People who fly for fun indoors want an aircraft that they can carry in a pocket and fly within seconds of taking it out. We need a ready-to-fly foldable mini quadcopter, steered by a separate hand-held 2.4 GHz remote. It folds and unfolds by hand, without tools and with its propellers on. It must stay open in flight and stay shut in the pocket.

The pilot must be able to tell the nose from the tail in the air. It will be leaned on and forced the wrong way by children's fingers. It is used in dry rooms and charged from a USB charger.

A later version carries a small camera under the nose and must use the same body. The camera needs a round seat of 5.9 mm on a face that leans 22° to look downward, with a 3.4 mm hole behind it. On the version described here, that seat is closed.

| Item | Target or limit |
|---|---|
| Yearly volume | 200,000 |
| Size in flight, over the turning propellers | at most 95 x 95 mm |
| Size folded, propellers fitted | at most 55 x 50 x 27 mm |
| Flying mass | at most 20 g |
| Lift at full throttle | at least 1.7 times the weight |
| Flight time on one charge | 0.09 h (5.4 min) |
| Charging | USB, 5 V, within 90 min |
| Radio reach indoors | 30 m |
| Finger force at a rotor to leave the open or folded position | 0.5 to 5 N |
| Hand leaning on the back | 40 N downward |
| Finger forcing a rotor past its open position | 20 N |

---

**What the pocket and the air ask for**

The two sizes pull against each other. Long propellers hover on less power, but they have to fit beside the body when folded. I place the rotor axes on a 50 mm square and use 34 mm propellers, which gives 50 + 34 = 84 mm each way in flight.

A 25 mm propeller would fold more easily. Ideal hover power goes with one over the diameter, so it would need 34/25 = 1.36 times the power and cost over a minute of flight. A 45 mm propeller just fits the 95 mm limit, but the back of the body comes within about 21 mm of the front rotor axes at blade height, and the 22.5 mm blades would strike it.

**Folding flat, in two unequal swings**

Arms that fold downward would hang their pods under the body. With the pivot at beam height, 13.9 mm above the floor, and 17 mm from pivot to the pod's far side, the pods end 3.1 mm below floor level. With the back at 24.3 mm the packet is 27.4 mm high, over the limit. So each arm swings flat about an upright pivot 13.2 mm from its rotor.

The front arms fold 118° rearward and the rear ones 125° forward. That leaves 0.35 mm between the 7.6 mm pods on each flank. With 125° at both ends the pods would all but touch.

The blades share one height, so they must lie side by side. At 73° to the cross line their centre lines are 3.8 mm apart, enough for a blade 3.6 mm wide. Laid straight along the body they would be only 1.6 mm apart and collide. The slanted blades, not the pods, set the folded width of about 45 mm.

**Motors, propellers and cell**

At 18 g each rotor carries 4.5 g in hover. A bought 6 x 12 mm coreless motor drives the propeller directly. It gives 0.3 N mm at about 40,000 rpm, for an estimated 9 g of lift, and 0.9 N mm stalled. Four give 36 g, twice the weight. Its two sintered bushes carry the 0.8 mm shaft. Propellers on each diagonal turn the same way and the two diagonals turn opposite ways, so their torques cancel.

Four motors at 0.6 A draw 2.4 A. A 110 mAh cell rated at 25 C gives 2.75 A. At a mean 4.4 W it lasts 0.110 x 3.7 / 4.4 = 0.0925 h. The cell lies low in the middle, under the board.

**A pivot that does not depend on the screwdriver**

The simplest pivot lets the screw squeeze the arm. Its friction then depends on who tightened it, and it works loose. Here a 1.4 mm screw is driven home instead: it draws the upper shell's cheek down on the end of a hollow 3 mm post on the lower shell. The arm's eye turns on the slightly tapered post with 0.1 to 0.17 mm of play.

A greased 3 x 1 mm O-ring under the eye, squeezed by 0.18 mm, is the spring. It presses the eye up against the cheek, where two 0.15 mm pips click into dimples, open and folded. I estimate 29 N mm to leave a click, or 29/13.2 = 2.2 N at the rotor. A stalled motor gives only 0.9 N mm, so the arm stays put in flight.

**Where a forced arm goes**

A 20 N push at the rotor makes 20 x 13.2 = 264 N mm about the pivot. The end of the lug's wall stops the beam some 3.3 mm from the pivot, with 264/3.3 = 80 N, and the post takes the other 60 N. Held only at its foot, the post would see 60 x 2.15 / 2.6 = 50 MPa just above its flare, more than ABS bears. So its end also sits in a slot in the cheek, and a tongue keys the stop wall into the cheek.

All four slots point at the middle of the aircraft. They hold the posts across with 0.1 mm of play, but give 0.1 mm more each way along the diagonal, so shells that shrink unequally still close.

Against this push the arm is weakest where the lead channel opens through it, about 4.25 mm from the pivot. Two 0.9 mm walls remain there, 4.2 mm over the outside and 3.5 mm high. They see 20 x 8.95 x 2.1 / 17.6 = 21 MPa. PA6 bears about twice that when moist, and it runs well on ABS.

**Leads that fold with the arm**

Each motor has two 0.4 mm leads. They climb inside a bulge on the pod, run under the beam's roof, and lie in a gutter on top of the eye, covered by the cheek. They hug the post at a radius of 1.8 mm, so a 125° fold draws in 1.8 x 2.18 = 3.9 mm. A free bow above the board gives that length. The leads are soldered into the board's top and held by silicone beads, without plugs.

**Board, lamps and radio**

One 0.8 mm FR4 board lies near the seam on two pegs. A foam pad on the cell presses it against the upper shell's ribs, 0.2 mm clear of the lower shell's, so its thickness cannot hold the hull open. Two blue LEDs behind eye-shaped openings mark the nose. A 31 mm wire, a quarter wave at 2.4 GHz, is the aerial. The slide switch looks out of the left flank and the two-pin charging socket, for a lead with a USB plug, out of the tail. The charger gives 0.115 A, about 1 C, to spare the cell.

**Shapes for the mould**

At 200,000 a year the shells, arms and propellers are injection moulded. The shells are ABS, 1 mm thick in the main, and part at one flat seam. Window edges on the lower shell lean 3°, so the mould's core can shut on its cavity without slides. Only the lens seat needs one. The arms are drawn along the pod. Their leads must leave the eye on the body's side, which mirrors from corner to corner, so there are two hands of arm.

Moulded holes this small vary, so press fits use crush ribs: five on a 5.9 mm circle for the motor can, three on 0.7 mm for the shaft. The lens seat is closed by a glued ABS blank.

**Assembly and service**

The blank and the cell's tape go into the lower shell first. Board, pad and cell are joined on the bench and go in as one. O-rings and arms with their motors drop on the posts from above. The leads are laid and soldered in plain view, then the upper shell and four screws close everything. The propellers are pressed on last. For service, turn the blades aside and undo the four screws. A new motor means soldering.

**Check against the brief**

- Volume: not shown. Moulding suits it, but 200,000 a year takes 400,000 arms of each hand and 1.6 million soldered motor leads; cavities and soldering time have to be worked out.
- Size in flight: met, 84 x 84 mm of 95 x 95 mm, which leaves the guards 5.5 mm a side.
- Folded size: met, about 50 x 45 x 24.5 mm of 55 x 50 x 27 mm, with the blades laid at their angle.
- Mass: 18 g by estimate without guards, of which the motors are 5.6 g and the cell 3.6 g. That leaves 2 g for guards and more cell, to be weighed.
- Lift: 2.0 times the weight by estimate, 36/20 = 1.8 at the mass limit, to be tested.
- Flight time: missed by estimate, to be tested with a larger cell. The 0.0925 h leaves only 3% and assumes that the whole charge is usable. No cell gives all of it, so ours must grow even without guards. Guards of 0.35 g would by themselves use up the 3%: (18.35/18)^1.5 = 1.03.
- Charging: about 70 min by estimate, more with a larger cell, to be tested.
- Radio reach: to be tested with the remote, which isn't in the model.
- Finger force: 2.2 N by estimate, open and folded, to be tested, also in a pocket. Heights 0.1 mm out move it between about 1.1 and 3.9 N.
- 40 N on the back: to be tested. At 10 N a foot the arm sees 10 x 8.95 / 3.7 = 24 MPa where its channel opens through, but more at the notched root beside the eye, and the eye may tilt on its post; both have to be worked out.
- 20 N past open: to be tested. The arm's 21 MPa is for a push at beam height; higher or lower, the push also twists the arm. The post's slot helps only once its play is taken up, and a small spot at the stop's foot may bed in. The post's stress until then must be calculated, and the play cut if ABS can't bear it.
- Camera seat: met, 5.9 mm on a face leaning 22°, with a 3.4 mm hole.
- Nose from tail: blue lamps at the nose only, to be tested in flight.
- Flying within seconds: to be timed with the guards.

Some weak spots stay open. The back rises through the blades' plane, so the user must turn the blades roughly in line with their arms before folding; whether blades survive if this is forgotten needs a test. Friction alone holds the motors, so the ribs' grip after creep must be worked out, and glue added if it is too weak. Nothing is sealed, which suits dry rooms.

**Bare blades near children's fingers**

The propellers have no guards, and their tips run at up to 71 m/s, which can cut a finger or injure an eye. Safety near children's fingers is therefore missed. Before release each rotor must get a guard that fits the pocket too, snaps on within seconds and comes off by hand for folding. Still to be worked out are how far it must close round the blades to keep a finger out, how it grips the pod, and how four of them stow in the pocket.

The hull must also take a larger cell to carry the weight. At the 20 g limit the flight takes (20/18)^1.5 = 1.17 times the power, or 5.15 W, so 0.09 h needs 0.09 x 5.15 / 3.7 = 0.125 Ah of usable charge. Such a cell weighs at least 0.5 g more, which leaves at most 1.5 g for the four guards. Its shape, and the room for it between the ribs and the board's pegs, have to be settled with the guards. The model does not yet have the guards or the room for a larger cell.

design.py (build123d, millimetres) builds the pieces and their assembly, and ends with product, the parts list, where each made piece names the folder of its shop programs. Its other words: bodies: what moves as one, the first standing still; joins: how the copies of a body hold; joints: a tree, each at 0 in the pose drawn; after: joints that move first; holds_by: the pair that keeps a setting, or hand, or load; flexible: thin and springy; stops: copies that meet at the end of a range; followers: pushed along until they touch; cables: drawn only; order: each copy with the way it comes from, and how far; show: about six seconds of the product at work; in_place: wound, tied or threaded where it sits; yearly: how many are made in a year; spec: the ratings, loads, sizes and flows of such a product; turn: leaves its place by turning; drives: what moves each axis; balances: it walks, flies, swims or balances. Part 1 of 2:

FILE: design.py
"""Folding pocket quadcopter. The nose points to -y, the left flank with the switch to +x."""

import functools
import math
from bisect import bisect

from build123d import *


# ---- Axes
FRONT, REAR = -1, 1
ROTOR_X, ROTOR_Y = 25, 25
PIVOT_X, PIVOT_Y = 14.5, 17
REACH = math.hypot(ROTOR_X - PIVOT_X, ROTOR_Y - PIVOT_Y)
ARM_ANGLE = math.degrees(math.atan2(ROTOR_Y - PIVOT_Y, ROTOR_X - PIVOT_X))
FOLD = {FRONT: 118, REAR: 125}
# side, end, angle at which the blades stand
CORNERS = {"front left": (1, FRONT, 38), "front right": (-1, FRONT, 137.5), "rear left": (1, REAR, 128.5), "rear right": (-1, REAR, 50)}

# ---- Hull
WALL = 1
WALL_SLANT = 0.35  # keeps the wall's thickness where nose and tail slope
DRAFT = 1
SHUT_OFF = 3  # lean of the windows' edges, where the mould's core shuts on its cavity
SEAM = 15.8  # the shells shut here, rim on rim
NOSE, TAIL = -26.7, 23
BELLY = 5.5  # flat under the cell
HULL_Y = (-23, -17, -9, 0, 9, 16, 20)
HALF_WIDTH = (8.0, 11.5, 11.9, 11.1, 10.1, 8.9, 6.5)
CROWN = (20.5, 22.9, 24.3, 23.9, 22.7, 21.1, 19.4)
KEEL = (8.3, 5.3, 5.0, 5.0, 5.2, 6.8, 9.6)
CROWN_FULLNESS = (2.0, 2.0, 1.9, 1.9, 2.0, 2.0, 2.0)  # 2 is an ellipse, 6 nearly square
KEEL_FULLNESS = (2.7, 3.1, 5, 6, 6, 5, 3.8)
UPPER_CREASE = (44, 44, 41, 30, 22.5, 22, 26)  # degrees round the section from the crown
LOWER_CREASE = (72, 72, 70, 58, 45, 42, 49)
UPPER_SCOOP = (0, 0, 0.12, 0.33, 0.35, 0.25, 0.12)  # depth of the hollow below each crease
LOWER_SCOOP = (0, 0, 0, 0.18, 0.3, 0.22, 0.1)
FLANK_EXTRA = (0.6, 0.1, 0, 0, 0, 0.05, 0.8)  # thicker wall at nose and tail, where the lugs lever on it
HULL_LEAN = 0.018  # draft of the flanks at the seam
EYE_BROW = ((5.3, -23.2), (5.4, -20.3), (6, -18.5), (7, -16.6), (8.1, -13.7))
EYE_CHEEK = (EYE_BROW[-1], (8.6, -16.2), (8.5, -18.2), (8, -20), (6.9, -21.8), EYE_BROW[0])

# ---- Lugs and pivots
LUG_ANGLE = 35
LUG_WIDTH, LUG_OUT, LUG_IN = 8.4, 4.3, 11
LUG_SHIFT = 0.2  # toward the closed side
LUG_FOLD_R, LUG_WALL_R = 4, 2.6  # corners on the open and on the closed side
CHEEK_TOP, CHEEK_EDGE_R = 18.8, 2.1
CHEEK_WALL = 1.05
TRAY_FLOOR, TRAY_EDGE_R = 11.8, 0.8
TRAY_BORE, TRAY_INSIDE_R = 6.4, 0.4  # the closed wall follows the eye, which makes it thick at the open stop
TONGUE_H, TONGUE_START, TONGUE_SKIRT, TONGUE_PLAY = 0.6, 0.2, 0.6, 0.05  # keys the open stop into the cheek
ROOT_WALL = {FRONT: ((12.5, -9.5), (10.9, -22)), REAR: ((10.9, 8), (8, 21))}  # the hull's wall runs on through each lug's root
GATE_ANGLE = {FRONT: 105, REAR: 99}  # how far round the post the leads run before they leave it for the hull
GATE_WIDTH, GATE_REACH, GATE_SILL = 1.2, 8, {FRONT: 14.5, REAR: 15.2}
GATE_START, GATE_TOP = {FRONT: 3.1, REAR: 4.5}, {FRONT: 17.2, REAR: 17.6}  # in the upper shell
LEDGE = (9.8, 11.2, -19, -12.5)  # from x, to x, from y, to y: stiffens the hull under each front gate
FORK_R = 8  # how far out the fork is opened for the beam
POST_D, POST_TOP = 3, 16.6  # the screw draws the cheek down on the post's end
POST_PLAY = 0.1
STOP_BEVEL, STOP_FLARE = 0.1, 30  # width at the floor and angle of the bevel on the open stop's outer corner
DIAGONAL = math.degrees(math.atan2(PIVOT_Y, PIVOT_X)) - LUG_ANGLE  # the line from the middle through a pivot, to its lug
SHRINK_PLAY = 0.1  # each way along that line, for posts and tongues: the shells may shrink unlike and still close
RING_CORD, RING_SQUEEZE = 1, 0.18  # the O-ring under each eye is the pivot's spring
KERB_BORE, KERB_D, KERB_TOP = 5.5, 6.6, 12.3  # backs the eye if the arm is forced
KERB_PADS, KERB_ARC = 3, 30  # the kerb is open between its pads, where the O-ring bulges while the pips ride
PIP_ANGLE, PIP_H, PIP_CREST, PIP_RAMP = 118, 0.15, 0.5, 30  # two opposite pips on the eye click into the cheek, open and folded
CHEEK_SOLID = 2.7  # the cheek is solid from its end to this far inside the pivot
COUNTERBORE_D, SCREW_SEAT = 3.2, 17.6
SCREW_D, SCREW_PITCH, SCREW_LENGTH = 1.4, 0.45, 5
SCREW_HEAD_D, SCREW_HEAD_H = 2.4, 0.9
PILOT_D, CLEARANCE_D = 1.15, 1.6  # clearance to ISO 273 medium
LEAD_IN = 0.2

# ---- Chin
CHIN_Y, CHIN_Z, CHIN_TILT = -21.2, 5.7, 22
CHIN_D, CHIN_LENGTH, CHIN_HOOD = 6.6, 4, 4
CHIN_FACE = 1.4  # front wall
CHIN_BORE = 3.4
CHIN_BOX = (3.7, -19.9, -14.6, 3.1)  # half width, from y, to y, underside
CHIN_EARS = (4.9, -18.4, -17, 3.6)
CHIN_ROOF = 10
BLANK_D, BLANK_T, BLANK_EDGE_R = 5.7, 1, 0.3
BLANK_SPIGOT, GLUE_GAP = 1.6, 0.2

# ---- Arm
ARM_TOP, ARM_PARTING, ARM_BOTTOM = 15.6, 15.1, 12.1
BEAM_WIDTH, BEAM_ROOT = 4.2, 3.5
BEAD, BEAD_START = 0.06, 4.5  # outside the fork the rim above the parting stands proud
BEAM_BLEND_R, BULGE_BLEND_R, FOOT_BLEND_R = 1.5, 0.8, 0.3  # where they run into the pod
ARM_EYE_D, EYE_BOTTOM = 6.2, TRAY_FLOOR + RING_CORD - RING_SQUEEZE
ARM_WALL = 0.9
GUTTER_D, GUTTER_FLOOR = 4.9, 14.6  # the leads lie in the top of the eye, under the cheek
GUTTER_EXIT = (132, 286)  # between these angles the gutter has no wall
POD_D, POD_BOTTOM, POD_FLOOR, POD_EDGE_R, POD_DRAFT = 7.6, 4.5, 5.4, 1, 0.5
POD_SEAT_D = 4.8
GRIP, GRIP_PLAY = 0.1, 0.08  # crush ribs stand this tight in a bore with this much play
POD_RIBS, POD_RIB_D = 5, 1
FOOT_D = 4.3
BULGE_WIDTH, BULGE_END, BULGE_R = 3.8, 8.35, 1.5
CHANNEL_WIDTH = BEAM_WIDTH - 2 * ARM_WALL
CHANNEL_TOP = ARM_TOP - ARM_WALL
CHANNEL_START = 4.2  # the beam's root is solid up to here
SHAFT_WALL, SILL = 0.8, 12.8  # the leads climb the bulge and pass over its sill
ROOT_SILL = 13.6  # in line with it they pass over the beam's root into the gutter
PEEP_AT, PEEP_D = (4.4, -1), 0.8  # this corner of the gutter looks out beside the cheek
EJECTOR_AT, EJECTOR_D, EJECTOR_DEPTH = 5.7, 1.6, 0.05

# ---- Motor: coreless 6 x 12 with a long shaft
MOTOR_D, MOTOR_L, MOTOR_TOP = 6, 12, 18.2
MOTOR_SEAT = MOTOR_TOP - MOTOR_L
SHAFT_D, SHAFT_OUT, SHAFT_CHAMFER = 0.8, 6, 0.15
MOTOR_NOSE_D, MOTOR_NOSE_H = 2.2, 0.4
CAN_WALL, TUBE_D, TUBE_L = 0.3, 2, 8.5
BUSH_D, BUSH_L = 1.5, 1.2
MAGNET_D, MAGNET_L = 4.3, 7.5
AIR_GAP, CAP_L, TERMINAL = 0.15, 2, (1.2, 1.6, 0.7)
LEAD_D = 0.4

# ---- Propeller
HUB_D, HUB_BOTTOM, HUB_TOP = 2.7, 19.1, 24.5
HUB_RIBS, HUB_RIB_D = 3, 0.5
BLADE_Z = 22.4
BLADE_EDGE = 0.25
# radius, width in plan, pitch angle, thickness
BLADE = ((0.6, 1.6, 32, 0.65), (2, 2, 30, 0.65), (4, 2.7, 26, 0.6), (7, 3.4, 22, 0.6), (10, 3.6, 19, 0.6), (13, 3.35, 16, 0.55),
         (15, 2.7, 15, 0.5), (16.1, 1.95, 14, 0.45), (16.7, 1.2, 14, 0.38), (17, 0.4, 14, 0.3))

# ---- Board, cell and what they carry
BOARD_Z, BOARD_T = 15.6, 0.8
BOARD_TOP = BOARD_Z + BOARD_T
BOARD_REST = BOARD_Z - 0.2  # the cell's pad holds the board up against the upper shell, clear of the lower one's ribs
BOARD_EDGE = ((4.5, -23.1), (8.5, -19.6), (9.7, -15), (9.7, 0), (7.3, 16), (4, 19.6))  # left half
BOARD_CORNER_R = 2
PEGS = ((0, -13.9), (0, 13.3))
PILLAR_D, PEG_D, PEG_H, PEG_HOLE_D = 2, 1.2, 2.3, 1.3
PILLAR_BORE = 1.5
RIB_Y, RIB_X, RIB_T = (-8, 9.6), 7.7, 1
LEAD_PADS = {FRONT: ((4.3, -17.6), (4.3, -19.2)), REAR: ((4.3, 16.9), (4.3, 15.3))}  # plus, minus
CELL_PAD = (1.3, -21.3)
LEAD_HOLE_D, CELL_HOLE_D = 0.5, 0.8
RELIEF_SIZE = (1.7, 3.2, 0.7)
LED_AT, LED_SIZE = (6.8, -18.2), (1.25, 2, 0.8)
SWITCH_AT, SWITCH_ANGLE = (7.1, 3.1), 8
SWITCH_SIZE = (2.6, 6.7, 1.5)
SWITCH_PEG_PITCH, SWITCH_HOLE_D = 3, 0.9
KNOB_SIZE, KNOB_OUT, SWITCH_TRAVEL = (1.5, 1.2), 2.5, 1.5
SLOT_LENGTH, SLOT_BOTTOM = 3.7, 14
SOCKET_MOUTH, SOCKET_SIZE = 21.8, (4.25, 5.5, 3.5)  # Molex PicoBlade 53048-0210
SOCKET_PITCH, SOCKET_PIN_Y = 1.25, 17.35
SILL_Y = 19.4
AERIAL_AT, AERIAL_D, AERIAL_RISE, AERIAL_RUN = (-2.3, 11.6), 0.5, 2.4, 29  # quarter wave at 2.4 GHz
CELL_W, CELL_L, CELL_T, GUARD_L = 14, 21, 6.5, 3
CELL_Y = 1
CELL_LEAD_D, CELL_LEAD_X = 0.8, 2.4
TAPE_SIZE, PAD_SIZE = (9, 14, 0.5), (7, 7, 3)
PAD_Y, FOAM_CORNER_R = -1, 1
CELL_Z = BELLY + WALL + TAPE_SIZE[2]

UP = (Align.CENTER, Align.CENTER, Align.MIN)
DOWN = (Align.CENTER, Align.CENTER, Align.MAX)
CHIN_AXIS = Vector(0, -1, 0).rotate(Axis.X, CHIN_TILT)
CHIN_PLANE = Plane((0, CHIN_Y, CHIN_Z), x_dir=(1, 0, 0), z_dir=CHIN_AXIS)


# ---------------------------------------------------------------- hull lines
def faired(values, y):
    """The value at y on a fair curve through one value for each hull station."""
    rates = [(b - a) / (q - p) for a, b, p, q in zip(values, values[1:], HULL_Y, HULL_Y[1:])]
    slopes = [rates[0], *((a + b) / 2 for a, b in zip(rates, rates[1:])), rates[-1]]
    if not HULL_Y[0] < y < HULL_Y[-1]:
        k = 0 if y < 0 else -1
        return values[k] + slopes[k] * (y - HULL_Y[k])
    k = bisect(HULL_Y, y) - 1
    step = HULL_Y[k + 1] - HULL_Y[k]
    t = (y - HULL_Y[k]) / step
    return (1 - t) ** 2 * ((1 + 2 * t) * values[k] + t * step * slopes[k]) + t * t * ((3 - 2 * t) * values[k + 1] - (1 - t) * step * slopes[k + 1])


def hull_section(turn, way, wall):
    """The section of the back (way 1) or the belly (way -1); turn runs from 0 at the nose to 180 at the tail."""
    middle, half = (NOSE + TAIL) / 2, (TAIL - NOSE) / 2
    y, closing = middle - (half - wall) * math.cos(math.radians(turn)), math.sin(math.radians(turn))
    slanted = wall * (1 + WALL_SLANT * (1 - closing**2))
    size = lambda values: (faired([v / math.sqrt(1 - ((at - middle) / half) ** 2) for v, at in zip(values, HULL_Y)], y) - slanted) * closing
    width, height = size([half_width - extra * wall for half_width, extra in zip(HALF_WIDTH, FLANK_EXTRA)]), size([abs(z - SEAM) for z in (CROWN if way > 0 else KEEL)])
    n = faired(CROWN_FULLNESS if way > 0 else KEEL_FULLNESS, y)

    def point(angle, scoop=0.0):
        s, c = math.sin(math.radians(angle)), math.cos(math.radians(angle))
        r = (abs(s) ** n + abs(c) ** n) ** (-1 / n)
        return Vector((width - HULL_LEAN * height * r * c - scoop) * r * s, y, SEAM + way * (height - scoop) * r * c)

    if way < 0:
        edges = [Edge.make_spline([point(a) for a in range(-100, 101, 10)], parameters=list(range(21)))]
    else:
        upper, lower = faired(UPPER_CREASE, y), faired(LOWER_CREASE, y)
        edges = [Edge.make_spline([point(upper * k / 3) for k in range(-3, 4)], parameters=list(range(7)))]
        for start, stop, depths in ((upper, lower, UPPER_SCOOP), (lower, 100, LOWER_SCOOP)):
            depth = max(faired(depths, y), 0)
            for side in (1, -1):
                hollow = [point(side * (start + (stop - start) * k / 6), depth * 6.75 * k / 6 * (1 - k / 6) ** 2) for k in range(7)]
                edges.append(Edge.make_spline(hollow[::side], parameters=list(range(7))))
        edges = [edges[k] for k in (4, 2, 0, 1, 3)]
    return Wire([*edges, Edge.make_line(point(100), point(-100))])


@functools.cache
def hull(way, wall=0.0):
    """The back or the belly as one solid, reaching a little past the seam; with a wall, the room inside it."""
    return Solid.make_loft([hull_section(3 + 174 * k / 24, way, wall) for k in range(25)])


def on_lugs(front, rear=None):
    """Four copies of a shape drawn about a pivot, x along the lug and y toward its closed side."""
    left = [front.mirror(Plane.XZ).moved(Location((PIVOT_X, -PIVOT_Y, 0), -LUG_ANGLE)), (rear or front).moved(Location((PIVOT_X, PIVOT_Y, 0), LUG_ANGLE))]
    return left + [shape.mirror(Plane.YZ) for shape in left]


def lug_plan(wall=0.0):
    with BuildSketch() as plan:
        with Locations((LUG_OUT - wall, LUG_SHIFT)):
            Rectangle(LUG_OUT + LUG_IN, LUG_WIDTH - 2 * wall, align=(Align.MAX, Align.CENTER))
        fillet(plan.vertices().group_by(Axis.X)[-1].sort_by(Axis.Y)[0], LUG_FOLD_R - wall)
        fillet(plan.vertices().group_by(Axis.Y)[-1].sort_by(Axis.X)[-1], LUG_WALL_R - wall)
    return plan.sketch


def lug(start, stop, edge_r, wall=0.0):
    """A cheek or a tray from its open face to its closed one; with a wall, the room inside it."""
    with BuildPart() as part:
        extrude(Plane.XY.offset(start) * lug_plan(wall), amount=stop - start, taper=DRAFT)
        closed = part.faces().sort_by(Axis.Z)[-1 if stop > start else 0]
        fillet(closed.edges().sort_by(Axis.X)[1:], edge_r)
    return part.part


def block(x0, x1, y0, y1, start, stop, draft=DRAFT):
    """A rectangular prism that narrows from start to stop."""
    with BuildPart() as part:
        with BuildSketch(Plane.XY.offset(start)):
            with BuildLine():
                Polyline((x0, y0), (x1, y0), (x1, y1), (x0, y1), close=True)
            make_face()
        extrude(amount=abs(stop - start), dir=(0, 0, stop - start), taper=draft)
    return part.part


def turned(*profile):
    """A solid of revolution about z from (diameter, z) pairs."""
    with BuildPart() as part:
        with BuildSketch(Plane.XZ):
            with BuildLine():
                Polyline(*[(d / 2, z) for d, z in profile], close=True)
            make_face()
        revolve(axis=Axis.Z)
    return part.part


def taper(length, angle=DRAFT):
    """What the draft takes off a diameter over a length."""
    return 2 * length * math.tan(math.radians(angle))


POST_NECK_D = POST_D - taper(SEAM - EYE_BOTTOM, 0.6)
EYE_ROOM_D = TRAY_BORE + taper(SEAM - TRAY_FLOOR)
LEAD_R = POST_D / 2 + LEAD_D * 0.75  # the leads hug the post, one above the other
OPENED = ARM_ANGLE - LUG_ANGLE  # the open arm's angle to its lug
PIVOTS = [(side * PIVOT_X, end * PIVOT_Y) for side, end, _ in CORNERS.values()]


def root_walls(start, stop):
    """All that lies inside the lugs' roots, narrowing from start to stop."""
    left = [*ROOT_WALL[FRONT][::-1], *ROOT_WALL[REAR]]
    with BuildPart() as part:
        with BuildSketch(Plane.XY.offset(start)):
            Polygon(*left, *[(-x, y) for x, y in left[::-1]], align=None)
        extrude(amount=stop - start, taper=DRAFT)
    return part.part


def tongue(play=0.0):
    """Stands on the wall behind the open stop, so that cheek and tray share its load; with play, its pocket in the cheek."""
    outward = Vector(SHRINK_PLAY if play else 0, 0).rotate(Axis.Z, DIAGONAL)
    with BuildPart() as part:
        with BuildSketch(Plane.XY.offset(SEAM)):
            with Locations(Vector(TONGUE_START - play, BEAM_WIDTH / 2 + LEAD_IN - play) - outward):
                Rectangle(LUG_OUT, LUG_OUT, align=Align.MIN)
            with Locations(outward):
                add(lug_plan(TONGUE_SKIRT - play), mode=Mode.INTERSECT)
            with Locations(-outward):
                Circle(EYE_ROOM_D / 2 - play, mode=Mode.SUBTRACT)
        extrude(amount=TONGUE_H + 2 * play)
        if not play:
            chamfer(part.faces().sort_by(Axis.Z)[-1].edges(), LEAD_IN * 0.75)
    return part.part


def pips(angle, play=0.0):
    """Two opposite radial ridges on the seam; with play, the dimples that they click into."""
    height, inner, outer = PIP_H + play, GUTTER_D / 2 + 0.05 - 3 * play, ARM_EYE_D / 2 - 0.05 + 3 * play
    ramp = 1 / math.tan(math.radians(PIP_RAMP))
    crest, foot = PIP_CREST / 2 - play * ramp, PIP_CREST / 2 + PIP_H * ramp
    with BuildPart() as pip:
        with BuildSketch(Plane.YZ.offset(inner)):
            Polygon((-foot, SEAM), (foot, SEAM), (crest, SEAM + height), (-crest, SEAM + height), align=None)
        extrude(amount=outer - inner)
    return [pip.part.rotate(Axis.Z, angle + turn) for turn in (0, 180)]


def gate(end, start, stop, near):
    """The leads' way through the hull's wall, along a tangent to the post."""
    way = block(LEAD_R - GATE_WIDTH / 2, LEAD_R + GATE_WIDTH / 2, near, GATE_REACH, start, stop)
    floor = way.faces().sort_by(Axis.Z)[0 if stop < start else -1]
    return way.fillet(0.3, floor.edges().filter_by(Axis.Y)).rotate(Axis.Z, GATE_ANGLE[end] + OPENED)


def board_ribs(start, stop):
    """Ribs from both flanks that hold the board's edges."""
    half = (RIB_T + taper(abs(stop - start), 0.55)) / 2
    return [block(*sorted((side * RIB_X, side * 12)), y - half, y + half, start, stop, 0.55) for y in RIB_Y for side in (1, -1)]


# ---------------------------------------------------------------- upper shell
@functools.cache
def upper_skin():
    """The outside of the upper shell, reaching a little past the seam."""
    with BuildPart() as skin:
        add(hull(1))
        add(on_lugs(lug(SEAM - 0.5, CHEEK_TOP, CHEEK_EDGE_R)))
        with Locations(*PIVOTS):  # counterbores
            mouth = COUNTERBORE_D + taper(CHEEK_TOP - SCREW_SEAT)
            add(turned((0, SCREW_SEAT), (COUNTERBORE_D, SCREW_SEAT), (mouth, CHEEK_TOP - LEAD_IN / 2), (mouth + 3 * LEAD_IN, CHEEK_TOP + LEAD_IN), (0, CHEEK_TOP + LEAD_IN)), mode=Mode.SUBTRACT)
    return skin.part


def eye_opening():
    with BuildPart() as eye:
        for z, spread in ((SEAM + 1, 1.06), (max(CROWN), 0.97)):
            with BuildSketch(Plane.XY.offset(z)) as almond:
                with BuildLine():
                    Spline(*EYE_BROW)
                    Spline(*EYE_CHEEK)
                make_face()
                fillet(almond.vertices(), 0.35)
                scale(by=spread, about=almond.face().center())
        loft()
    return eye.part


def post_socket():
    """A slot along the diagonal with the screw's hole over it. The four centre the shells, and hold their posts across, as the stops load them."""
    width = POST_NECK_D + POST_PLAY
    with BuildPart() as socket:
        with BuildSketch(Plane.XY.offset(SEAM - LEAD_IN)):
            SlotCenterToCenter(2 * SHRINK_PLAY, width + 4 * LEAD_IN, rotation=DIAGONAL)
        extrude(amount=2 * LEAD_IN, taper=45)
        extrude(socket.faces().sort_by(Axis.Z)[-1], amount=POST_TOP - SEAM - LEAD_IN)
        with Locations((0, 0, POST_TOP)):
            Cylinder(CLEARANCE_D / 2, SCREW_SEAT + 0.3 - POST_TOP, align=UP)
    return socket.part


@functools.cache
def upper_room():
    """All that the core takes out of the upper shell."""
    high = max(CROWN) + 1
    with BuildPart() as room:
        hollow = lug(SEAM - 0.6, CHEEK_TOP - CHEEK_WALL, CHEEK_EDGE_R - CHEEK_WALL, CHEEK_WALL)
        add(on_lugs(hollow.split(Plane.YZ.offset(-CHEEK_SOLID), Keep.BOTTOM)))
        with Locations(*PIVOTS):  # the track of the eye's pips
            add(turned((0, SEAM - 1), (EYE_ROOM_D + 0.5, SEAM - 1), (EYE_ROOM_D + 0.5 + taper(4), SEAM + 3), (0, SEAM + 3)), mode=Mode.SUBTRACT)
        add(root_walls(CHEEK_TOP, SEAM - 1), mode=Mode.SUBTRACT)
        add(hull(1, WALL))
        add([eye_opening(), eye_opening().mirror(Plane.YZ)])
        add(on_lugs(*[gate(end, SEAM - 0.6, GATE_TOP[end], GATE_START[end]) for end in (FRONT, REAR)]))
        add(on_lugs(tongue(TONGUE_PLAY)))
        dimples = {end: Compound([pip for fold in (0, FOLD[end]) for pip in pips(OPENED + PIP_ANGLE - fold, 0.05)]) for end in FOLD}
        add(on_lugs(dimples[FRONT], dimples[REAR]))
        add(on_lugs(post_socket()))
        with Locations(*PEGS):  # hollow pillars that keep the board on its pegs
            foot, lean = PILLAR_BORE + 2 * WALL, taper(high - BOARD_TOP, 0.6)
            add(turned((PILLAR_BORE - lean, high), (PILLAR_BORE, BOARD_TOP), (foot, BOARD_TOP), (foot + lean, high)), mode=Mode.SUBTRACT)
        add(board_ribs(high - 3, BOARD_TOP), mode=Mode.SUBTRACT)
    return room.part


def make_upper_shell():
    with BuildPart() as shell:
        add(upper_skin())
        split(bisect_by=Plane.XY.offset(SEAM))
        add(upper_room(), mode=Mode.SUBTRACT)
    return shell.part


# ---------------------------------------------------------------- lower shell
def chin(wall=0.0):
    """The fairing under the nose; with a wall, the room inside it."""
    r = CHIN_D / 2 - wall
    flare = taper(CHIN_HOOD, 2 * DRAFT) / 2
    with BuildPart() as part:
        with BuildSketch(CHIN_PLANE.offset(-CHIN_FACE if wall else 0)):
            with BuildLine():
                ThreePointArc((-r, 0), (0, -r), (r, 0))
                Polyline((r, 0), (r + flare, CHIN_HOOD), (-r - flare, CHIN_HOOD), (-r, 0))
            make_face()
        extrude(amount=CHIN_FACE * bool(wall) - CHIN_LENGTH)
        half, y0, y1, underside = CHIN_BOX
        box = block(wall - half, half - wall, y0 + wall, y1 - wall, CHIN_ROOF + wall, underside + wall)
        add(box.fillet(0.3, box.edges().sort_by(Axis.Z)[:8]))
    return part.part


@functools.cache
def lower_skin():
    """The outside of the lower shell, reaching a little past the seam."""
    with BuildPart() as skin:
        add(hull(-1))
        split(bisect_by=Plane.XY.offset(BELLY))
        add(on_lugs(lug(SEAM + 0.3, TRAY_FLOOR - WALL, TRAY_EDGE_R)))
        add(chin())
        half, y0, y1, underside = CHIN_EARS
        ears = block(-half, half, y0, y1, CHIN_ROOF - 2, underside)
        add(ears.fillet(0.4, ears.edges().sort_by(Axis.Z)[:8]))
    return skin.part


def tray_room(top):
    """The room inside a tray."""
    r, fold_side = TRAY_BORE / 2, LUG_WIDTH / 2 - LUG_SHIFT - WALL
    with BuildPart() as room:
        with BuildSketch(Plane.XY.offset(TRAY_FLOOR)) as plan:
            with Locations((r, r)):
                Rectangle(r + LUG_IN, r + fold_side, align=Align.MAX)
            fillet(plan.vertices().group_by(Axis.X)[-1].sort_by(Axis.Y)[-1], r)
        extrude(amount=top - TRAY_FLOOR, taper=-DRAFT)
        fillet(room.faces().sort_by(Axis.Z)[0].edges().filter_by(Axis.X).sort_by(Axis.Y)[0], TRAY_INSIDE_R)
    return room.part


def kerb():
    """Round-ended pads about the O-ring: one behind the open eye, one behind the folded eye, and a third."""
    with BuildPart() as pads:
        with BuildSketch(Plane.XY.offset(TRAY_FLOOR)):
            with BuildLine(mode=Mode.PRIVATE):
                middle = CenterArc((0, 0), (KERB_D + KERB_BORE) / 4, -KERB_ARC / 2, KERB_ARC)
            with PolarLocations(0, KERB_PADS, start_angle=180):
                SlotArc(middle, (KERB_D - KERB_BORE) / 2)
        extrude(amount=KERB_TOP - TRAY_FLOOR)
    return pads.part


def fork_opening(end):
    """What the beam sweeps from open to folded. The open stop bears on the beam from top to bottom; the folded one leans, and meets its lower edge."""
    side, above = BEAM_WIDTH / 2, SEAM + 0.4
    at = lambda x, y, angle: tuple(Vector(x, y).rotate(Axis.Z, angle))[:2]
    folded = OPENED - FOLD[end]
    open_foot = side - taper(ARM_PARTING - TRAY_FLOOR) / 2
    folded_foot = side - (taper(ARM_PARTING - ARM_BOTTOM) + taper(ARM_BOTTOM - TRAY_FLOOR, SHUT_OFF)) / 2
    bevel = lambda x: at(x, open_foot + (x - LUG_OUT + STOP_BEVEL) * math.tan(math.radians(STOP_FLARE)), OPENED)
    mouth = [bevel(1), bevel(FORK_R), at(FORK_R, 0, OPENED - FOLD[end] / 2), at(FORK_R, -folded_foot, folded), at(1, -folded_foot, folded)]
    with BuildPart() as opening:
        with BuildSketch(Plane.XY.offset(TRAY_FLOOR)):
            Polygon(*mouth[::-1], align=None)
        extrude(amount=above - TRAY_FLOOR, taper=-SHUT_OFF)
        with BuildSketch(Plane.XY.offset(ARM_PARTING)) as stop:
            Rectangle(LUG_OUT + 0.5, side, rotation=OPENED, align=Align.MIN)
        extrude(amount=above - ARM_PARTING)
        extrude(stop.sketch, amount=TRAY_FLOOR - ARM_PARTING, taper=DRAFT)
    return opening.part


@functools.cache
def lower_room():
    """All that the core takes out of the lower shell."""
    above = SEAM + 0.4
    with BuildPart() as room:
        add(on_lugs(tray_room(above)))
        add(root_walls(TRAY_FLOOR - 1, above + 1), mode=Mode.SUBTRACT)
        add(hull(-1, WALL))
        split(bisect_by=Plane.XY.offset(BELLY + WALL))
        add(chin(WALL))
        ledge = block(*LEDGE, BELLY, GATE_SILL[FRONT] - 0.2)
        add([ledge, ledge.mirror(Plane.YZ)], mode=Mode.SUBTRACT)
        add(on_lugs(*[gate(end, above, GATE_SILL[end], 0) for end in (FRONT, REAR)]))
        add(on_lugs(fork_opening(FRONT), fork_opening(REAR)))
        with Locations(*PIVOTS):  # the eye's room in the root wall
            add(turned((0, TRAY_FLOOR), (TRAY_BORE, TRAY_FLOOR), (TRAY_BORE + taper(above - TRAY_FLOOR), above), (0, above)))
        slot_y = SWITCH_AT[1] + (HALF_WIDTH[3] - WALL - SWITCH_AT[0]) * math.tan(math.radians(SWITCH_ANGLE))
        add(block(SWITCH_AT[0], 12, slot_y - SLOT_LENGTH / 2, slot_y + SLOT_LENGTH / 2, above, SLOT_BOTTOM, SHUT_OFF))
        notch = SOCKET_SIZE[0] / 2 + 0.4  # for the charging plug
        sill = BOARD_REST - SOCKET_SIZE[2] - 0.15
        add(block(-HALF_WIDTH[-1], HALF_WIDTH[-1], SILL_Y, TAIL + 1, BELLY, sill), mode=Mode.SUBTRACT)  # a step that bridges the notch
        add(block(-notch, notch, SOCKET_PIN_Y, TAIL + 1, above, sill + 0.05, SHUT_OFF))
        with Locations(*PIVOTS):  # pivot posts with the screw's pilot
            under = TRAY_FLOOR - WALL / 2
            add(turned((0, under), (POST_D + 0.5, under), (POST_D + 0.5, TRAY_FLOOR), (POST_D, TRAY_FLOOR + 0.25),
                       (POST_D, EYE_BOTTOM), (POST_NECK_D, SEAM), (PILOT_D, SEAM), (PILOT_D - taper(SEAM - TRAY_FLOOR, 0.6), TRAY_FLOOR), (0, TRAY_FLOOR)), mode=Mode.SUBTRACT)
        add(on_lugs(kerb()), mode=Mode.SUBTRACT)
        with Locations(*PEGS):  # pillars under the board
            add(turned((0, 3), (PILLAR_D + taper(BOARD_REST - 3, 0.6), 3), (PILLAR_D, BOARD_REST), (0, BOARD_REST)), mode=Mode.SUBTRACT)
        add(board_ribs(BELLY, BOARD_REST), mode=Mode.SUBTRACT)
    return room.part


def along_chin(diameter, start, stop):
    """A circle on the chin's face, drawn straight ahead from start to stop."""
    with BuildPart() as part:
        with BuildSketch(Plane((0, CHIN_Y - start, CHIN_Z), x_dir=(1, 0, 0), z_dir=CHIN_AXIS)):
            Circle(diameter / 2)
        extrude(amount=stop - start, dir=(0, -1, 0))
    return part.part


def chin_seat(ahead=3):
    """The seat of the blank, formed by a slide."""
    return along_chin(BLANK_D + 0.2, 0, ahead).fuse(along_chin(CHIN_BORE, -CHIN_FACE - 0.3, 0))


def lower_tips():
    """The ends of the posts, the tongues and the pegs, which reach above the seam."""
    post = turned((PILOT_D, SEAM), (POST_NECK_D, SEAM), (POST_NECK_D, POST_TOP - LEAD_IN), (POST_NECK_D - LEAD_IN, POST_TOP), (SCREW_D, POST_TOP), (PILOT_D, POST_TOP - LEAD_IN))
    top = BOARD_REST + PEG_H
    peg = turned((0, BOARD_REST), (PEG_D, BOARD_REST), (PEG_D, top - 2 * LEAD_IN), (PEG_D - 2 * LEAD_IN, top), (0, top))
    return [post.moved(Location(at)) for at in PIVOTS] + on_lugs(tongue()) + [peg.moved(Location(at)) for at in PEGS]


def make_lower_shell():
    with BuildPart() as shell:
        add(lower_skin())
        split(bisect_by=Plane.XY.offset(SEAM), keep=Keep.BOTTOM)
        add(lower_room(), mode=Mode.SUBTRACT)
        add(chin_seat(), mode=Mode.SUBTRACT)
        add(lower_tips())
    return shell.part


def make_chin_blank():
    """Closes the lens seat of the camera version; its slanted head turns it the right way up."""
    spigot = CHIN_BORE - GLUE_GAP
    with BuildPart() as blank:
        add(along_chin(BLANK_D, 0, BLANK_T))
        fillet(blank.faces().filter_by(GeomType.PLANE).sort_by(Axis.Y)[0].edges(), BLANK_EDGE_R)
        add(along_chin(spigot, -BLANK_SPIGOT, 0))
        chamfer(blank.faces().filter_by(GeomType.PLANE).sort_by(Axis.Y)[-1].edges(), LEAD_IN)
        add(along_chin(spigot - 2 * ARM_WALL, -BLANK_SPIGOT, 0), mode=Mode.SUBTRACT)
    return blank.part


# ---------------------------------------------------------------- arm
def beam_plan(start, width, pod):
    with BuildSketch() as plan:
        with Locations((start, 0)):
            Rectangle(REACH - start, width, align=(Align.MIN, Align.CENTER))
        with Locations((REACH, 0)):
            Circle(pod / 2)
        fillet(plan.vertices().filter_by_position(Axis.X, start + 1, REACH), BEAM_BLEND_R)
    return plan.sketch


@functools.cache
def arm_skin():
    """The pivot is the z axis; the pod stands on +x, and the arm folds toward -y."""
    pod = POD_D - 2 * BEAD
    with BuildPart() as arm:
        with BuildSketch(Plane.XY.offset(ARM_PARTING)) as plan:  # pod and bulge
            with Locations((BULGE_END, 0)):
                Rectangle(REACH - BULGE_END, BULGE_WIDTH, align=(Align.MIN, Align.CENTER))
            fillet(plan.vertices().group_by(Axis.X)[0], BULGE_R)
            with Locations((REACH, 0)):
                Circle(pod / 2)
            offset(amount=BULGE_BLEND_R)
            offset(amount=-BULGE_BLEND_R)
        extrude(amount=POD_BOTTOM - ARM_PARTING, taper=POD_DRAFT)
        fillet(arm.faces().sort_by(Axis.Z)[0].edges(), POD_EDGE_R)
        with BuildSketch(Plane.XZ):  # foot
            with BuildLine():
                toe = (FOOT_D - taper(POD_BOTTOM / 2, 2 * DRAFT)) / 2
                Polyline((REACH, 0), (REACH, POD_BOTTOM), (REACH + FOOT_D / 2, POD_BOTTOM), (REACH + toe, toe))
                RadiusArc((REACH + toe, toe), (REACH, 0), toe)
            make_face()
        revolve(axis=Axis((REACH, 0, 0), (0, 0, 1)))
        fillet(arm.faces().filter_by(Plane.XY).sort_by(Axis.Z)[0].inner_wires()[0].edges(), FOOT_BLEND_R)
        extrude(Plane.XY.offset(ARM_PARTING) * beam_plan(0, BEAM_WIDTH, pod - BEAD), amount=ARM_BOTTOM - ARM_PARTING, taper=DRAFT)
        add(turned((0, ARM_BOTTOM - 1), (2 * BEAM_ROOT, ARM_BOTTOM - 1), (2 * BEAM_ROOT, EYE_BOTTOM), (0, EYE_BOTTOM)), mode=Mode.SUBTRACT)  # clears the kerb
        with BuildPart() as rim:
            extrude(Plane.XY.offset(ARM_PARTING) * beam_plan(BEAD_START, BEAM_WIDTH + 2 * BEAD, POD_D), amount=ARM_TOP - ARM_PARTING)
            fillet(rim.faces().sort_by(Axis.Z)[-1].edges().sort_by(Axis.X)[1:], 0.2)
        with Locations((0, 0, ARM_PARTING)):
            Box(BEAD_START, BEAM_WIDTH, ARM_TOP - ARM_PARTING, align=(Align.MIN, Align.CENTER, Align.MIN))
        add(turned((0, EYE_BOTTOM), (ARM_EYE_D - taper(ARM_PARTING - EYE_BOTTOM), EYE_BOTTOM), (ARM_EYE_D, ARM_PARTING), (ARM_EYE_D, SEAM), (0, SEAM)))  # eye
        add(pips(PIP_ANGLE))
    return arm.part


@functools.cache
def arm_bores():
    """What the upper half of the mould takes out of the arm."""
    bore, play, high = MOTOR_D + GRIP_PLAY, POST_D + POST_PLAY, SEAM + 0.5
    mouth = bore + taper(ARM_TOP - MOTOR_SEAT, POD_DRAFT)
    toe = FOOT_D - 2 * ARM_WALL
    with BuildPart() as bores:
        with Locations((REACH, 0)):
            add(turned((0, high), (mouth + LEAD_IN, high), (mouth + LEAD_IN, ARM_TOP), (mouth, ARM_TOP - LEAD_IN), (bore, MOTOR_SEAT), (POD_SEAT_D, MOTOR_SEAT), (POD_SEAT_D - 0.1, POD_FLOOR),
                       (toe, POD_FLOOR), (toe - 0.3, 1.8), (toe / 2, ARM_WALL + 0.1), (0, ARM_WALL)))
            with PolarLocations((MOTOR_D - GRIP + POD_RIB_D) / 2, POD_RIBS):  # crush ribs that grip the can
                add(turned((0, MOTOR_SEAT - 0.1), (POD_RIB_D, MOTOR_SEAT - 0.1), (POD_RIB_D, ARM_PARTING - 0.6), (0, ARM_PARTING + 0.6)), mode=Mode.SUBTRACT)
        for end, floor, width in ((BULGE_END - 0.25, SILL, CHANNEL_WIDTH + 0.1), (BULGE_END + SHAFT_WALL - 0.1, POD_FLOOR, CHANNEL_WIDTH - 0.1)):  # slot and shaft for the leads
            with BuildSketch(Plane.XY.offset(high)) as plan:
                with Locations((end, 0)):
                    Rectangle(REACH - end, width, align=(Align.MIN, Align.CENTER))
                fillet(plan.vertices().group_by(Axis.X)[0], 0.7)
            extrude(amount=floor - high, taper=POD_DRAFT + 0.1)
        add(turned((0, high), (play, high), (play, EYE_BOTTOM + LEAD_IN), (play + LEAD_IN, EYE_BOTTOM), (0, EYE_BOTTOM)))
        with BuildSketch(Plane.XY.offset(GUTTER_FLOOR)):  # gutter: in from the beam, round the closed side and out at the back
            Circle(GUTTER_D / 2)
            Rectangle(GUTTER_D, GUTTER_D, align=(Align.MIN, Align.MAX), mode=Mode.SUBTRACT)
            first, last = GUTTER_EXIT
            with BuildLine():
                rim = CenterArc((0, 0), ARM_EYE_D / 2 + 0.5, first, last - first)
                Polyline(rim @ 1, (0, 0), rim @ 0)
            make_face()
            half = CHANNEL_WIDTH / 2
            flare = GUTTER_D / 2 * math.cos(math.radians(45))
            Polygon((0, -half), (BEAM_ROOT, -half), (BEAM_ROOT, half), (flare, flare), (0, half), align=None)
        extrude(amount=high - GUTTER_FLOOR)
        with BuildSketch(Plane.XZ):  # the ramp that turns the leads' ends up as they are pushed through
            Polygon((GUTTER_D / 2, GUTTER_FLOOR), (CHANNEL_START - 0.5, ROOT_SILL), (CHANNEL_START + 0.1, ROOT_SILL), (CHANNEL_START + 0.15, high), (GUTTER_D / 2, high), align=None)
        extrude(amount=half, both=True)
        with Locations((*PEEP_AT, CHANNEL_TOP)):
            Cylinder(PEEP_D / 2, high - CHANNEL_TOP, align=UP)
    return bores.part


@functools.cache
def make_arm():
    with BuildPart() as arm:
        add(arm_skin())
        add(arm_bores(), mode=Mode.SUBTRACT)
        add(block(CHANNEL_START, BULGE_END - 0.02, -CHANNEL_WIDTH / 2, CHANNEL_WIDTH / 2, ARM_BOTTOM - 0.1, CHANNEL_TOP), mode=Mode.SUBTRACT)  # channel for the leads
        with Locations((EJECTOR_AT, 0, ARM_TOP)):
            Hole(EJECTOR_D / 2, EJECTOR_DEPTH)
    return arm.part


def make_mirrored_arm():
    with BuildPart() as arm:
        add(make_arm().mirror(Plane.XZ))
    return arm.part


# ---------------------------------------------------------------- propellers
def blade_point(radius, across, pitch, hand, lift=0.0):
    """A point on the blade along +x; hand 1 turns anticlockwise from above."""
    return Vector(radius, across, BLADE_Z + hand * across * math.tan(math.radians(pitch)) + lift)


def blade_section(radius, width, pitch, thickness, hand):
    at = lambda across, lift: blade_point(radius, across * width / 2, pitch, hand, lift)
    land = BLADE_EDGE / 2
    back = Edge.make_spline([at(-1, land), at(0.2 * hand, thickness - land), at(1, land)], parameters=[0, 0.5 + 0.1 * hand, 1])
    return Wire([back, Edge.make_line(at(1, land), at(1, -land)), Edge.make_line(at(1, -land), at(-1, -land)), Edge.make_line(at(-1, -land), at(-1, land))])


@functools.cache
def propeller_skin(hand):
    blade = Solid.make_loft([blade_section(*row, hand) for row in BLADE])
    r = HUB_D / 2
    with BuildPart() as propeller:
        with BuildSketch(Plane.XZ):
            with BuildLine():
                Polyline((0, HUB_TOP), (0, HUB_BOTTOM), (r - taper(2.4) / 2, HUB_BOTTOM), (r, BLADE_Z - 1), (r, HUB_TOP - r))
                RadiusArc((0, HUB_TOP), (r, HUB_TOP - r), r)
            make_face()
        revolve(axis=Axis.Z)
        with PolarLocations(0, 2):
            add(blade)
    return propeller.part


def propeller_bore():
    """The hub is pushed on until the shaft's chamfer meets its seat; the tip shows in the hole above."""
    bore, waist, tip = SHAFT_D + GRIP_PLAY, HUB_BOTTOM + 2 * LEAD_IN, MOTOR_TOP + SHAFT_OUT
    hole = SHAFT_D - 2 * SHAFT_CHAMFER
    with BuildPart() as part:
        add(turned((0, HUB_BOTTOM), (bore + 2 * LEAD_IN, HUB_BOTTOM), (bore, waist), (bore, tip - (bore - hole) / 2), (hole, tip), (hole, HUB_TOP + 0.5), (0, HUB_TOP + 0.5)))
        with PolarLocations((SHAFT_D - GRIP + HUB_RIB_D) / 2, HUB_RIBS):  # crush ribs that grip the shaft
            add(turned((0, HUB_BOTTOM - LEAD_IN), (HUB_RIB_D, waist - 0.05), (HUB_RIB_D, tip), (0, tip)), mode=Mode.SUBTRACT)
    return part.part


def propeller(hand):
    with BuildPart() as part:
        add(propeller_skin(hand))
        add(propeller_bore(), mode=Mode.SUBTRACT)
    return part.part


def make_propeller_cw():
    return propeller(-1)


def make_propeller_ccw():
    return propeller(1)


# ---------------------------------------------------------------- motor (bought), front face on z = 0
def make_motor_can():
    inner = MOTOR_D - 2 * CAN_WALL
    with BuildPart() as can:
        add(turned((BUSH_D, MOTOR_NOSE_H), (MOTOR_NOSE_D, MOTOR_NOSE_H), (MOTOR_NOSE_D, 0), (MOTOR_D, 0), (MOTOR_D, -MOTOR_L), (inner, -MOTOR_L), (inner, -CAN_WALL),
                   (TUBE_D, -CAN_WALL), (TUBE_D, -TUBE_L), (BUSH_D, -TUBE_L)))
        fillet(can.edges().filter_by(GeomType.CIRCLE).filter_by_position(Axis.Z, -0.1, 0.1).sort_by(SortBy.RADIUS)[-1], 0.4)
    return can.part


def ring(outer, inner, length):
    with BuildPart() as part:
        with BuildSketch():
            Circle(outer / 2)
            Circle(inner / 2, mode=Mode.SUBTRACT)
        extrude(amount=length)
    return part.part


def make_motor_bush():
    return ring(BUSH_D, SHAFT_D + 0.04, BUSH_L)


def make_motor_magnet():
    return ring(MAGNET_D, TUBE_D, MAGNET_L)


def make_motor_cap():  # carries the brushes and the leads
    with BuildPart() as cap:
        with Locations((0, 0, -MOTOR_L)):
            Cylinder(MOTOR_D / 2 - CAN_WALL, CAP_L, align=UP)
            Box(*TERMINAL, align=DOWN)
        with Locations((0, 0, CAP_L - MOTOR_L)):
            Hole(MAGNET_D / 2, CAP_L * 0.6)
            for side in (1, -1):  # brushes
                with Locations((0, side * (BUSH_D / 2 + 0.1), -0.4)):
                    Box(MAGNET_D, 0.15, CAP_L / 2, align=DOWN)
    return cap.part


def make_motor_winding():  # cup winding with its commutator
    outer, inner, disc = MOTOR_D - 2 * (CAN_WALL + AIR_GAP), MAGNET_D + 2 * AIR_GAP, -TUBE_L - 0.4
    return turned((inner, -1), (outer, -1), (outer, disc - 0.6), (BUSH_D, disc - 0.6), (BUSH_D, disc - 2), (SHAFT_D, disc - 2), (SHAFT_D, disc), (inner, disc))


def make_motor_shaft():
    with BuildPart() as shaft:
        with Locations((0, 0, SHAFT_OUT)):
            Cylinder(SHAFT_D / 2, SHAFT_OUT + MOTOR_L - 0.9, align=DOWN)
        chamfer(shaft.edges().group_by(Axis.Z)[-1], SHAFT_CHAMFER)
    return shaft.part


def make_pivot_screw():
    with BuildPart() as screw:
        add(turned((0, SCREW_HEAD_H), (SCREW_HEAD_D, SCREW_HEAD_H), (SCREW_HEAD_D, 0), (SCREW_D, 0), (SCREW_D, 0.8 - SCREW_LENGTH), (0.5, -SCREW_LENGTH), (0, -SCREW_LENGTH)))
        fillet(screw.faces().sort_by(Axis.Z)[-1].edges(), 0.35)
        for plane in (Plane.XZ, Plane.YZ):  # cross recess PH00
            with BuildSketch(plane):
                with Locations((0, SCREW_HEAD_H)):
                    Trapezoid(1.6, 0.7, 52, rotation=180, align=(Align.CENTER, Align.MIN))
            extrude(amount=0.18, both=True, mode=Mode.SUBTRACT)
    return screw.part


def make_pivot_ring():  # O-ring 3 x 1
    with BuildPart() as o_ring:
        Torus((POST_D + RING_CORD) / 2, RING_CORD / 2)
    return o_ring.part


# ---------------------------------------------------------------- board and its parts
BOARD_OUTLINE = [*BOARD_EDGE, *[(-x, y) for x, y in BOARD_EDGE[::-1]]]
SOCKET_PINS = [(side * SOCKET_PITCH / 2, SOCKET_PIN_Y) for side in (-1, 1)]
SWITCH_PLACE = Location((*SWITCH_AT, BOARD_Z), SWITCH_ANGLE)
SWITCH_PEGS = [tuple((SWITCH_PLACE * Pos(0, side * SWITCH_PEG_PITCH / 2)).position)[:2] for side in (-1, 1)]


def make_flight_board():
    with BuildPart() as board:
        with BuildSketch() as plan:
            Polygon(*BOARD_OUTLINE, align=None)
            fillet(plan.vertices(), BOARD_CORNER_R)
        extrude(amount=BOARD_T)
        leads = [(side * x, y) for pads in LEAD_PADS.values() for x, y in pads for side in (1, -1)]
        cell = [(side * CELL_PAD[0], CELL_PAD[1]) for side in (1, -1)]
        for places, d in ((PEGS, PEG_HOLE_D), (leads + SOCKET_PINS + [AERIAL_AT], LEAD_HOLE_D), (cell, CELL_HOLE_D), (SWITCH_PEGS, SWITCH_HOLE_D)):
            with Locations(*places):
                Hole(d / 2)
    return board.part


def make_switch_body():
    """Hangs under the board; its knob looks toward +x."""
    with BuildPart() as body:
        Box(*SWITCH_SIZE, align=DOWN)
        with Locations((SWITCH_SIZE[0] / 2, 0, -SWITCH_SIZE[2] / 2)):
            Box(2, KNOB_SIZE[0] + SWITCH_TRAVEL, KNOB_SIZE[1] + 0.06, mode=Mode.SUBTRACT)
        with GridLocations(0, SWITCH_PEG_PITCH, 1, 2):  # locating pegs
            Cylinder(SWITCH_HOLE_D / 2 - 0.05, 0.5, align=UP)
    return body.part


def make_switch_knob():
    with BuildPart() as knob:
        with Locations((SWITCH_SIZE[0] / 2 - 0.97, SWITCH_TRAVEL / 2, -SWITCH_SIZE[2] / 2)):
            Box(KNOB_OUT + 0.97, *KNOB_SIZE, align=(Align.MIN, Align.CENTER, Align.CENTER))
        fillet(knob.faces().sort_by(Axis.X)[-1].edges(), 0.15)
    return knob.part

def make_charging_socket():  # Molex PicoBlade 53048-0210, origin between its pins
    width, length, height = SOCKET_SIZE
    mouth = SOCKET_MOUTH - SOCKET_PIN_Y
    with BuildPart() as socket:
        with Locations((0, mouth - length / 2, 0)):
            Box(width, length, height, align=DOWN)
        with Locations((0, mouth, -height / 2)):
            Box(width - 0.9, 6.4, height - 1, mode=Mode.SUBTRACT)
        with Locations((0, mouth, -height)):  # key slot
            Box(1.6, 4, 1.2, mode=Mode.SUBTRACT)
        with GridLocations(SOCKET_PITCH, 0, 2, 1):
            Cylinder(0.2, BOARD_T + 0.8, align=UP)
            with Locations((0, mouth - 2.2, -height / 2)):
                Box(0.32, 2.8, 0.32)
    return socket.part


def make_eye_led():  # 0805
    with BuildPart() as led:
        Box(LED_SIZE[0], LED_SIZE[1], 0.3, align=UP)
        with BuildSketch(Plane.XY.offset(0.3)):
            Rectangle(LED_SIZE[0], 1.4)
        extrude(amount=LED_SIZE[2] - 0.3, taper=8)
    return led.part


def make_aerial():
    with BuildPart() as aerial:
        with BuildLine():
            FilletPolyline((0, 0, -BOARD_T), (0, 0, AERIAL_RISE), (0, -AERIAL_RUN, AERIAL_RISE), radius=3 * AERIAL_D)
        with BuildSketch(Plane.XY.offset(-BOARD_T)):
            Circle(AERIAL_D / 2 - 0.02)
        sweep()
    return aerial.part


def make_strain_relief():  # a bead of silicone round a motor's two leads, on top of the board
    width, length, height = RELIEF_SIZE
    plus, minus = LEAD_PADS[FRONT]
    with BuildPart() as bead:
        with BuildSketch():
            SlotOverall(length, width, rotation=90)
        extrude(amount=height)
        fillet(bead.faces().sort_by(Axis.Z)[-1].edges(), width / 3)
        with GridLocations(0, math.dist(plus, minus), 1, 2):
            Hole(LEAD_D / 2)
    return bead.part


def make_cell():
    with BuildPart() as cell:
        Box(CELL_W, CELL_L, CELL_T, align=UP)
        fillet(cell.edges().filter_by(Axis.Y), 2)
        fillet(cell.faces().sort_by(Axis.Y)[-1].edges(), 0.8)
    return cell.part


def make_cell_guard():  # the protection board under its tape
    with BuildPart() as guard:
        with Locations((0, -(CELL_L + GUARD_L) / 2, CELL_T / 2)):
            Box(CELL_W - 3, GUARD_L, CELL_T - 2)
        fillet(guard.faces().sort_by(Axis.Y)[0].edges(), 0.5)
    return guard.part


def foam(size):
    with BuildPart() as part:
        with BuildSketch():
            RectangleRounded(size[0], size[1], FOAM_CORNER_R)
        extrude(amount=size[2])
    return part.part


def make_cell_tape():
    return foam(TAPE_SIZE)


def make_cell_pad():  # squeezed between cell and board
    return foam(PAD_SIZE)


# ---------------------------------------------------------------- places
def arm_place(side, end):
    return Location((side * PIVOT_X, end * PIVOT_Y, 0), end * (ARM_ANGLE if side > 0 else 180 - ARM_ANGLE))


ARMS = [arm_place(side, end) for side, end, _ in CORNERS.values()]
MOTORS = [place * Pos(REACH, 0, MOTOR_TOP) for place in ARMS]
ROTORS = [Location((side * ROTOR_X, end * ROTOR_Y, 0), angle) for side, end, angle in CORNERS.values()]
HANDS = [side * end for side, end, _ in CORNERS.values()]
RELIEFS = [Location((side * LEAD_PADS[end][0][0], sum(y for _, y in LEAD_PADS[end]) / 2, BOARD_TOP)) for side, end, _ in CORNERS.values()]

if __name__ == "__main__":
    arm, mirrored_arm, screw, o_ring = make_arm(), make_mirrored_arm(), make_pivot_screw(), make_pivot_ring()
    led, relief = make_eye_led(), make_strain_relief()
    can, bush, magnet, cap, winding, shaft = make_motor_can(), make_motor_bush(), make_motor_magnet(), make_motor_cap(), make_motor_winding(), make_motor_shaft()
    clockwise, anticlockwise = make_propeller_cw(), make_propeller_ccw()
    assembly = Compound(children=[
        Location() * make_lower_shell(),  # Lower shell-1
        Location() * make_upper_shell(),  # Upper shell-1
        Location() * make_chin_blank(),  # Chin blank-1
        *[place * arm for place, hand in zip(ARMS, HANDS) if hand > 0],  # Arm
        *[place * mirrored_arm for place, hand in zip(ARMS, HANDS) if hand < 0],  # Mirrored arm
        *[Location((*at, (TRAY_FLOOR + EYE_BOTTOM) / 2)) * o_ring for at in PIVOTS],  # Pivot ring
        *[Location((*at, SCREW_SEAT), 20) * screw for at in PIVOTS],  # Pivot screw
        *[place * can for place in MOTORS],  # Motor can
        *[place * Pos(0, 0, z) * bush for place in MOTORS for z in (MOTOR_NOSE_H + 0.1 - BUSH_L, -TUBE_L)],  # Motor bush
        *[place * Pos(0, 0, -TUBE_L) * magnet for place in MOTORS],  # Motor magnet
        *[place * cap for place in MOTORS],  # Motor cap
        *[place * winding for place in MOTORS],  # Motor winding
        *[place * shaft for place in MOTORS],  # Motor shaft
        *[place * clockwise for place, hand in zip(ROTORS, HANDS) if hand < 0],  # Propeller CW
        *[place * anticlockwise for place, hand in zip(ROTORS, HANDS) if hand > 0],  # Propeller CCW
        Location((0, 0, BOARD_Z)) * make_flight_board(),  # Flight board-1
        SWITCH_PLACE * make_switch_body(),  # Switch body-1
        SWITCH_PLACE * make_switch_knob(),  # Switch knob-1
        Location((0, SOCKET_PIN_Y, BOARD_Z)) * make_charging_socket(),  # Charging socket-1
        *[Location((side * LED_AT[0], LED_AT[1], BOARD_TOP)) * led for side in (1, -1)],  # Eye LED
        Location((*AERIAL_AT, BOARD_TOP)) * make_aerial(),  # Aerial-1
        *[place * relief for place in RELIEFS],  # Strain relief
        Location((0, CELL_Y, CELL_Z)) * make_cell(),  # Cell-1
        Location((0, CELL_Y, CELL_Z)) * make_cell_guard(),  # Cell guard-1
        Location((0, PAD_Y, BELLY + WALL)) * make_cell_tape(),  # Cell tape-1
        Location((0, PAD_Y, BOARD_Z - PAD_SIZE[2])) * make_cell_pad(),  # Cell pad-1
    ])


# ---------------------------------------------------------------- wiring
def laid(corners, d):
    """A cable's points and directions: straight runs between (body, corner) pairs, with round bends."""
    points = [Vector(at) for _, at in corners]
    runs = [(b - a).normalized() for a, b in zip(points, points[1:])]
    way = [(corners[0][0], points[0], runs[0])]
    for (body, _), at, before, after in zip(corners[1:], points[1:], runs, runs[1:]):
        cut = 3.2 * d * math.tan(math.radians(before.get_angle(after)) / 2)
        way += [(body, at - before * cut, before), (body, at + after * cut, after)]
    way.append((corners[-1][0], points[-1], runs[-1]))
    return [[body, [round(v, 3) for v in at], [round(v, 3) for v in run]] for body, at, run in way]


# A full fold draws 3.9 mm of lead round the post. It comes out of a free bow above the board, straight behind the gate,
# which has 5 mm to give and springs back as the arm opens
BOW = {FRONT: ((7.6, -10.1, 18.1), (4.3, -10.6, 18.4)), REAR: ((6.8, 9.8, 17.6), (4.3, 9.8, 18.4))}
CLIMB = {FRONT: (3.1, 5.5), REAR: (3.2, 8)}  # from the post to where the leads start to climb, and to where they are above the board
OVER_BOARD = BOARD_TOP + 0.55
MEET_ANGLE = 72  # where round the post the leads reach it


def motor_lead(name, pole):
    """From the motor's cap up the bulge, under the beam's roof, round the post in the eye's gutter, through the gate and down into the board."""
    side, end, _ = CORNERS[name]
    upper = (pole == 0) == (end == REAR)  # the lead to the farther hole lies on top
    k, lift = (0.25, 1.1 * LEAD_D) if upper else (-0.25, 0)
    low, high, run, shaft = POD_FLOOR + 0.3, CHANNEL_TOP - 0.5, GUTTER_FLOOR + 0.25 + lift, BULGE_END + SHAFT_WALL + 0.45
    tangent = lambda angle, along, z: (*tuple(Vector(LEAD_R, along).rotate(Axis.Z, angle))[:2], z)
    leaves, (foot, head) = GATE_ANGLE[end], CLIMB[end]
    on_arm = [(REACH - TERMINAL[0] / 2, k, low), (shaft, k, low), (shaft, k, high), (CHANNEL_START + 0.1, 0.35 + 1.3 * k, high), (GUTTER_D / 2 + 0.3, 0.85 + k / 2, run)]
    round_post = [tangent(leaves, -LEAD_R * math.tan(math.radians(leaves - MEET_ANGLE) / 2), run), tangent(leaves, foot - lift / 3, run), tangent(leaves, head - lift / 3, OVER_BOARD + lift)]
    world = lambda u, v, z: tuple((arm_place(side, end) * Pos(u, v * side * end, z)).position)
    x, y = LEAD_PADS[end][pole]
    inside = [(a, b, z + lift) for a, b, z in (*BOW[end], (x, y, BOW[end][-1][2]))] + [(x, y, BOARD_TOP)]
    return laid([(f"{name} arm", world(*at)) for at in on_arm] + [("body", world(*at)) for at in round_post] + [("body", (side * a, b, z)) for a, b, z in inside], LEAD_D)


def cell_lead(side):
    y, z = CELL_Y - CELL_L / 2 - GUARD_L, CELL_Z + CELL_T / 2
    pad = (side * CELL_PAD[0], CELL_PAD[1])
    return laid([("body", at) for at in ((side * CELL_LEAD_X, y, z), (*pad, z), (*pad, BOARD_Z))], CELL_LEAD_D)


# ---------------------------------------------------------------- product
MOTOR = "coreless motor 6 x 12, shaft 0.8 x 6, 3.7 V 0.6 A, 60000 rpm free"
CELL = "lithium polymer pouch cell 6.5 x 14 x 21, 3.7 V, 110 mAh, 25 C, with protection board and leads"
SWITCH = "SMD slide switch SPDT 6.7 x 2.6, side knob 2.5, 1.5 mm travel, 12 V 0.3 A"
BLACK = "#161618 plastic"
NUMBERED = list(enumerate(CORNERS, 1))
ARM_COPIES = {1: "Mirrored arm-1", 2: "Arm-1", 3: "Arm-2", 4: "Mirrored arm-2"}
PROPELLERS = {1: "Propeller CW-1", 2: "Propeller CCW-1", 3: "Propeller CCW-2", 4: "Propeller CW-2"}
stator = lambda n: [f"Motor can-{n}", f"Motor bush-{2 * n - 1}", f"Motor bush-{2 * n}", f"Motor magnet-{n}", f"Motor cap-{n}"]
rotor = lambda n: [f"Motor shaft-{n}", f"Motor winding-{n}"]
STOWED_BLADE = 73  # folded, the blades lie side by side at this angle to the cross line


def blades_along(name, turns=0):
    """The rotor's angle that lays its blades along the flank once its arm is folded."""
    side, end, angle = CORNERS[name]
    folded = angle - side * end * FOLD[end]
    return 360 * turns + (side * end * (side * STOWED_BLADE - folded)) % 180


def folds(end, share):
    return {f"{name} fold.turn": share * FOLD[end] for name in CORNERS if CORNERS[name][1] == end}


product = {
    "name": "Folding pocket quadcopter",
    "yearly": 200000,
    "balances": True,
    "pieces": {
        "Lower shell": {"folder": "lower_shell", "material": "ABS", "finish": BLACK},
        "Upper shell": {"folder": "upper_shell", "material": "ABS", "finish": BLACK},
        "Chin blank": {"folder": "chin_blank", "material": "ABS", "finish": BLACK},
        "Arm": {"folder": "arm", "material": "PA6", "finish": BLACK},
        "Mirrored arm": {"folder": "mirrored_arm", "material": "PA6", "finish": BLACK},
        "Propeller CW": {"folder": "propeller_cw", "material": "PA6", "finish": "#26262a plastic"},
        "Propeller CCW": {"folder": "propeller_ccw", "material": "PA6", "finish": "#26262a plastic"},
        "Flight board": {"folder": "flight_board", "material": "FR4", "finish": "black"},
        "Cell tape": {"folder": "cell_tape", "material": "foam", "finish": "white foam"},
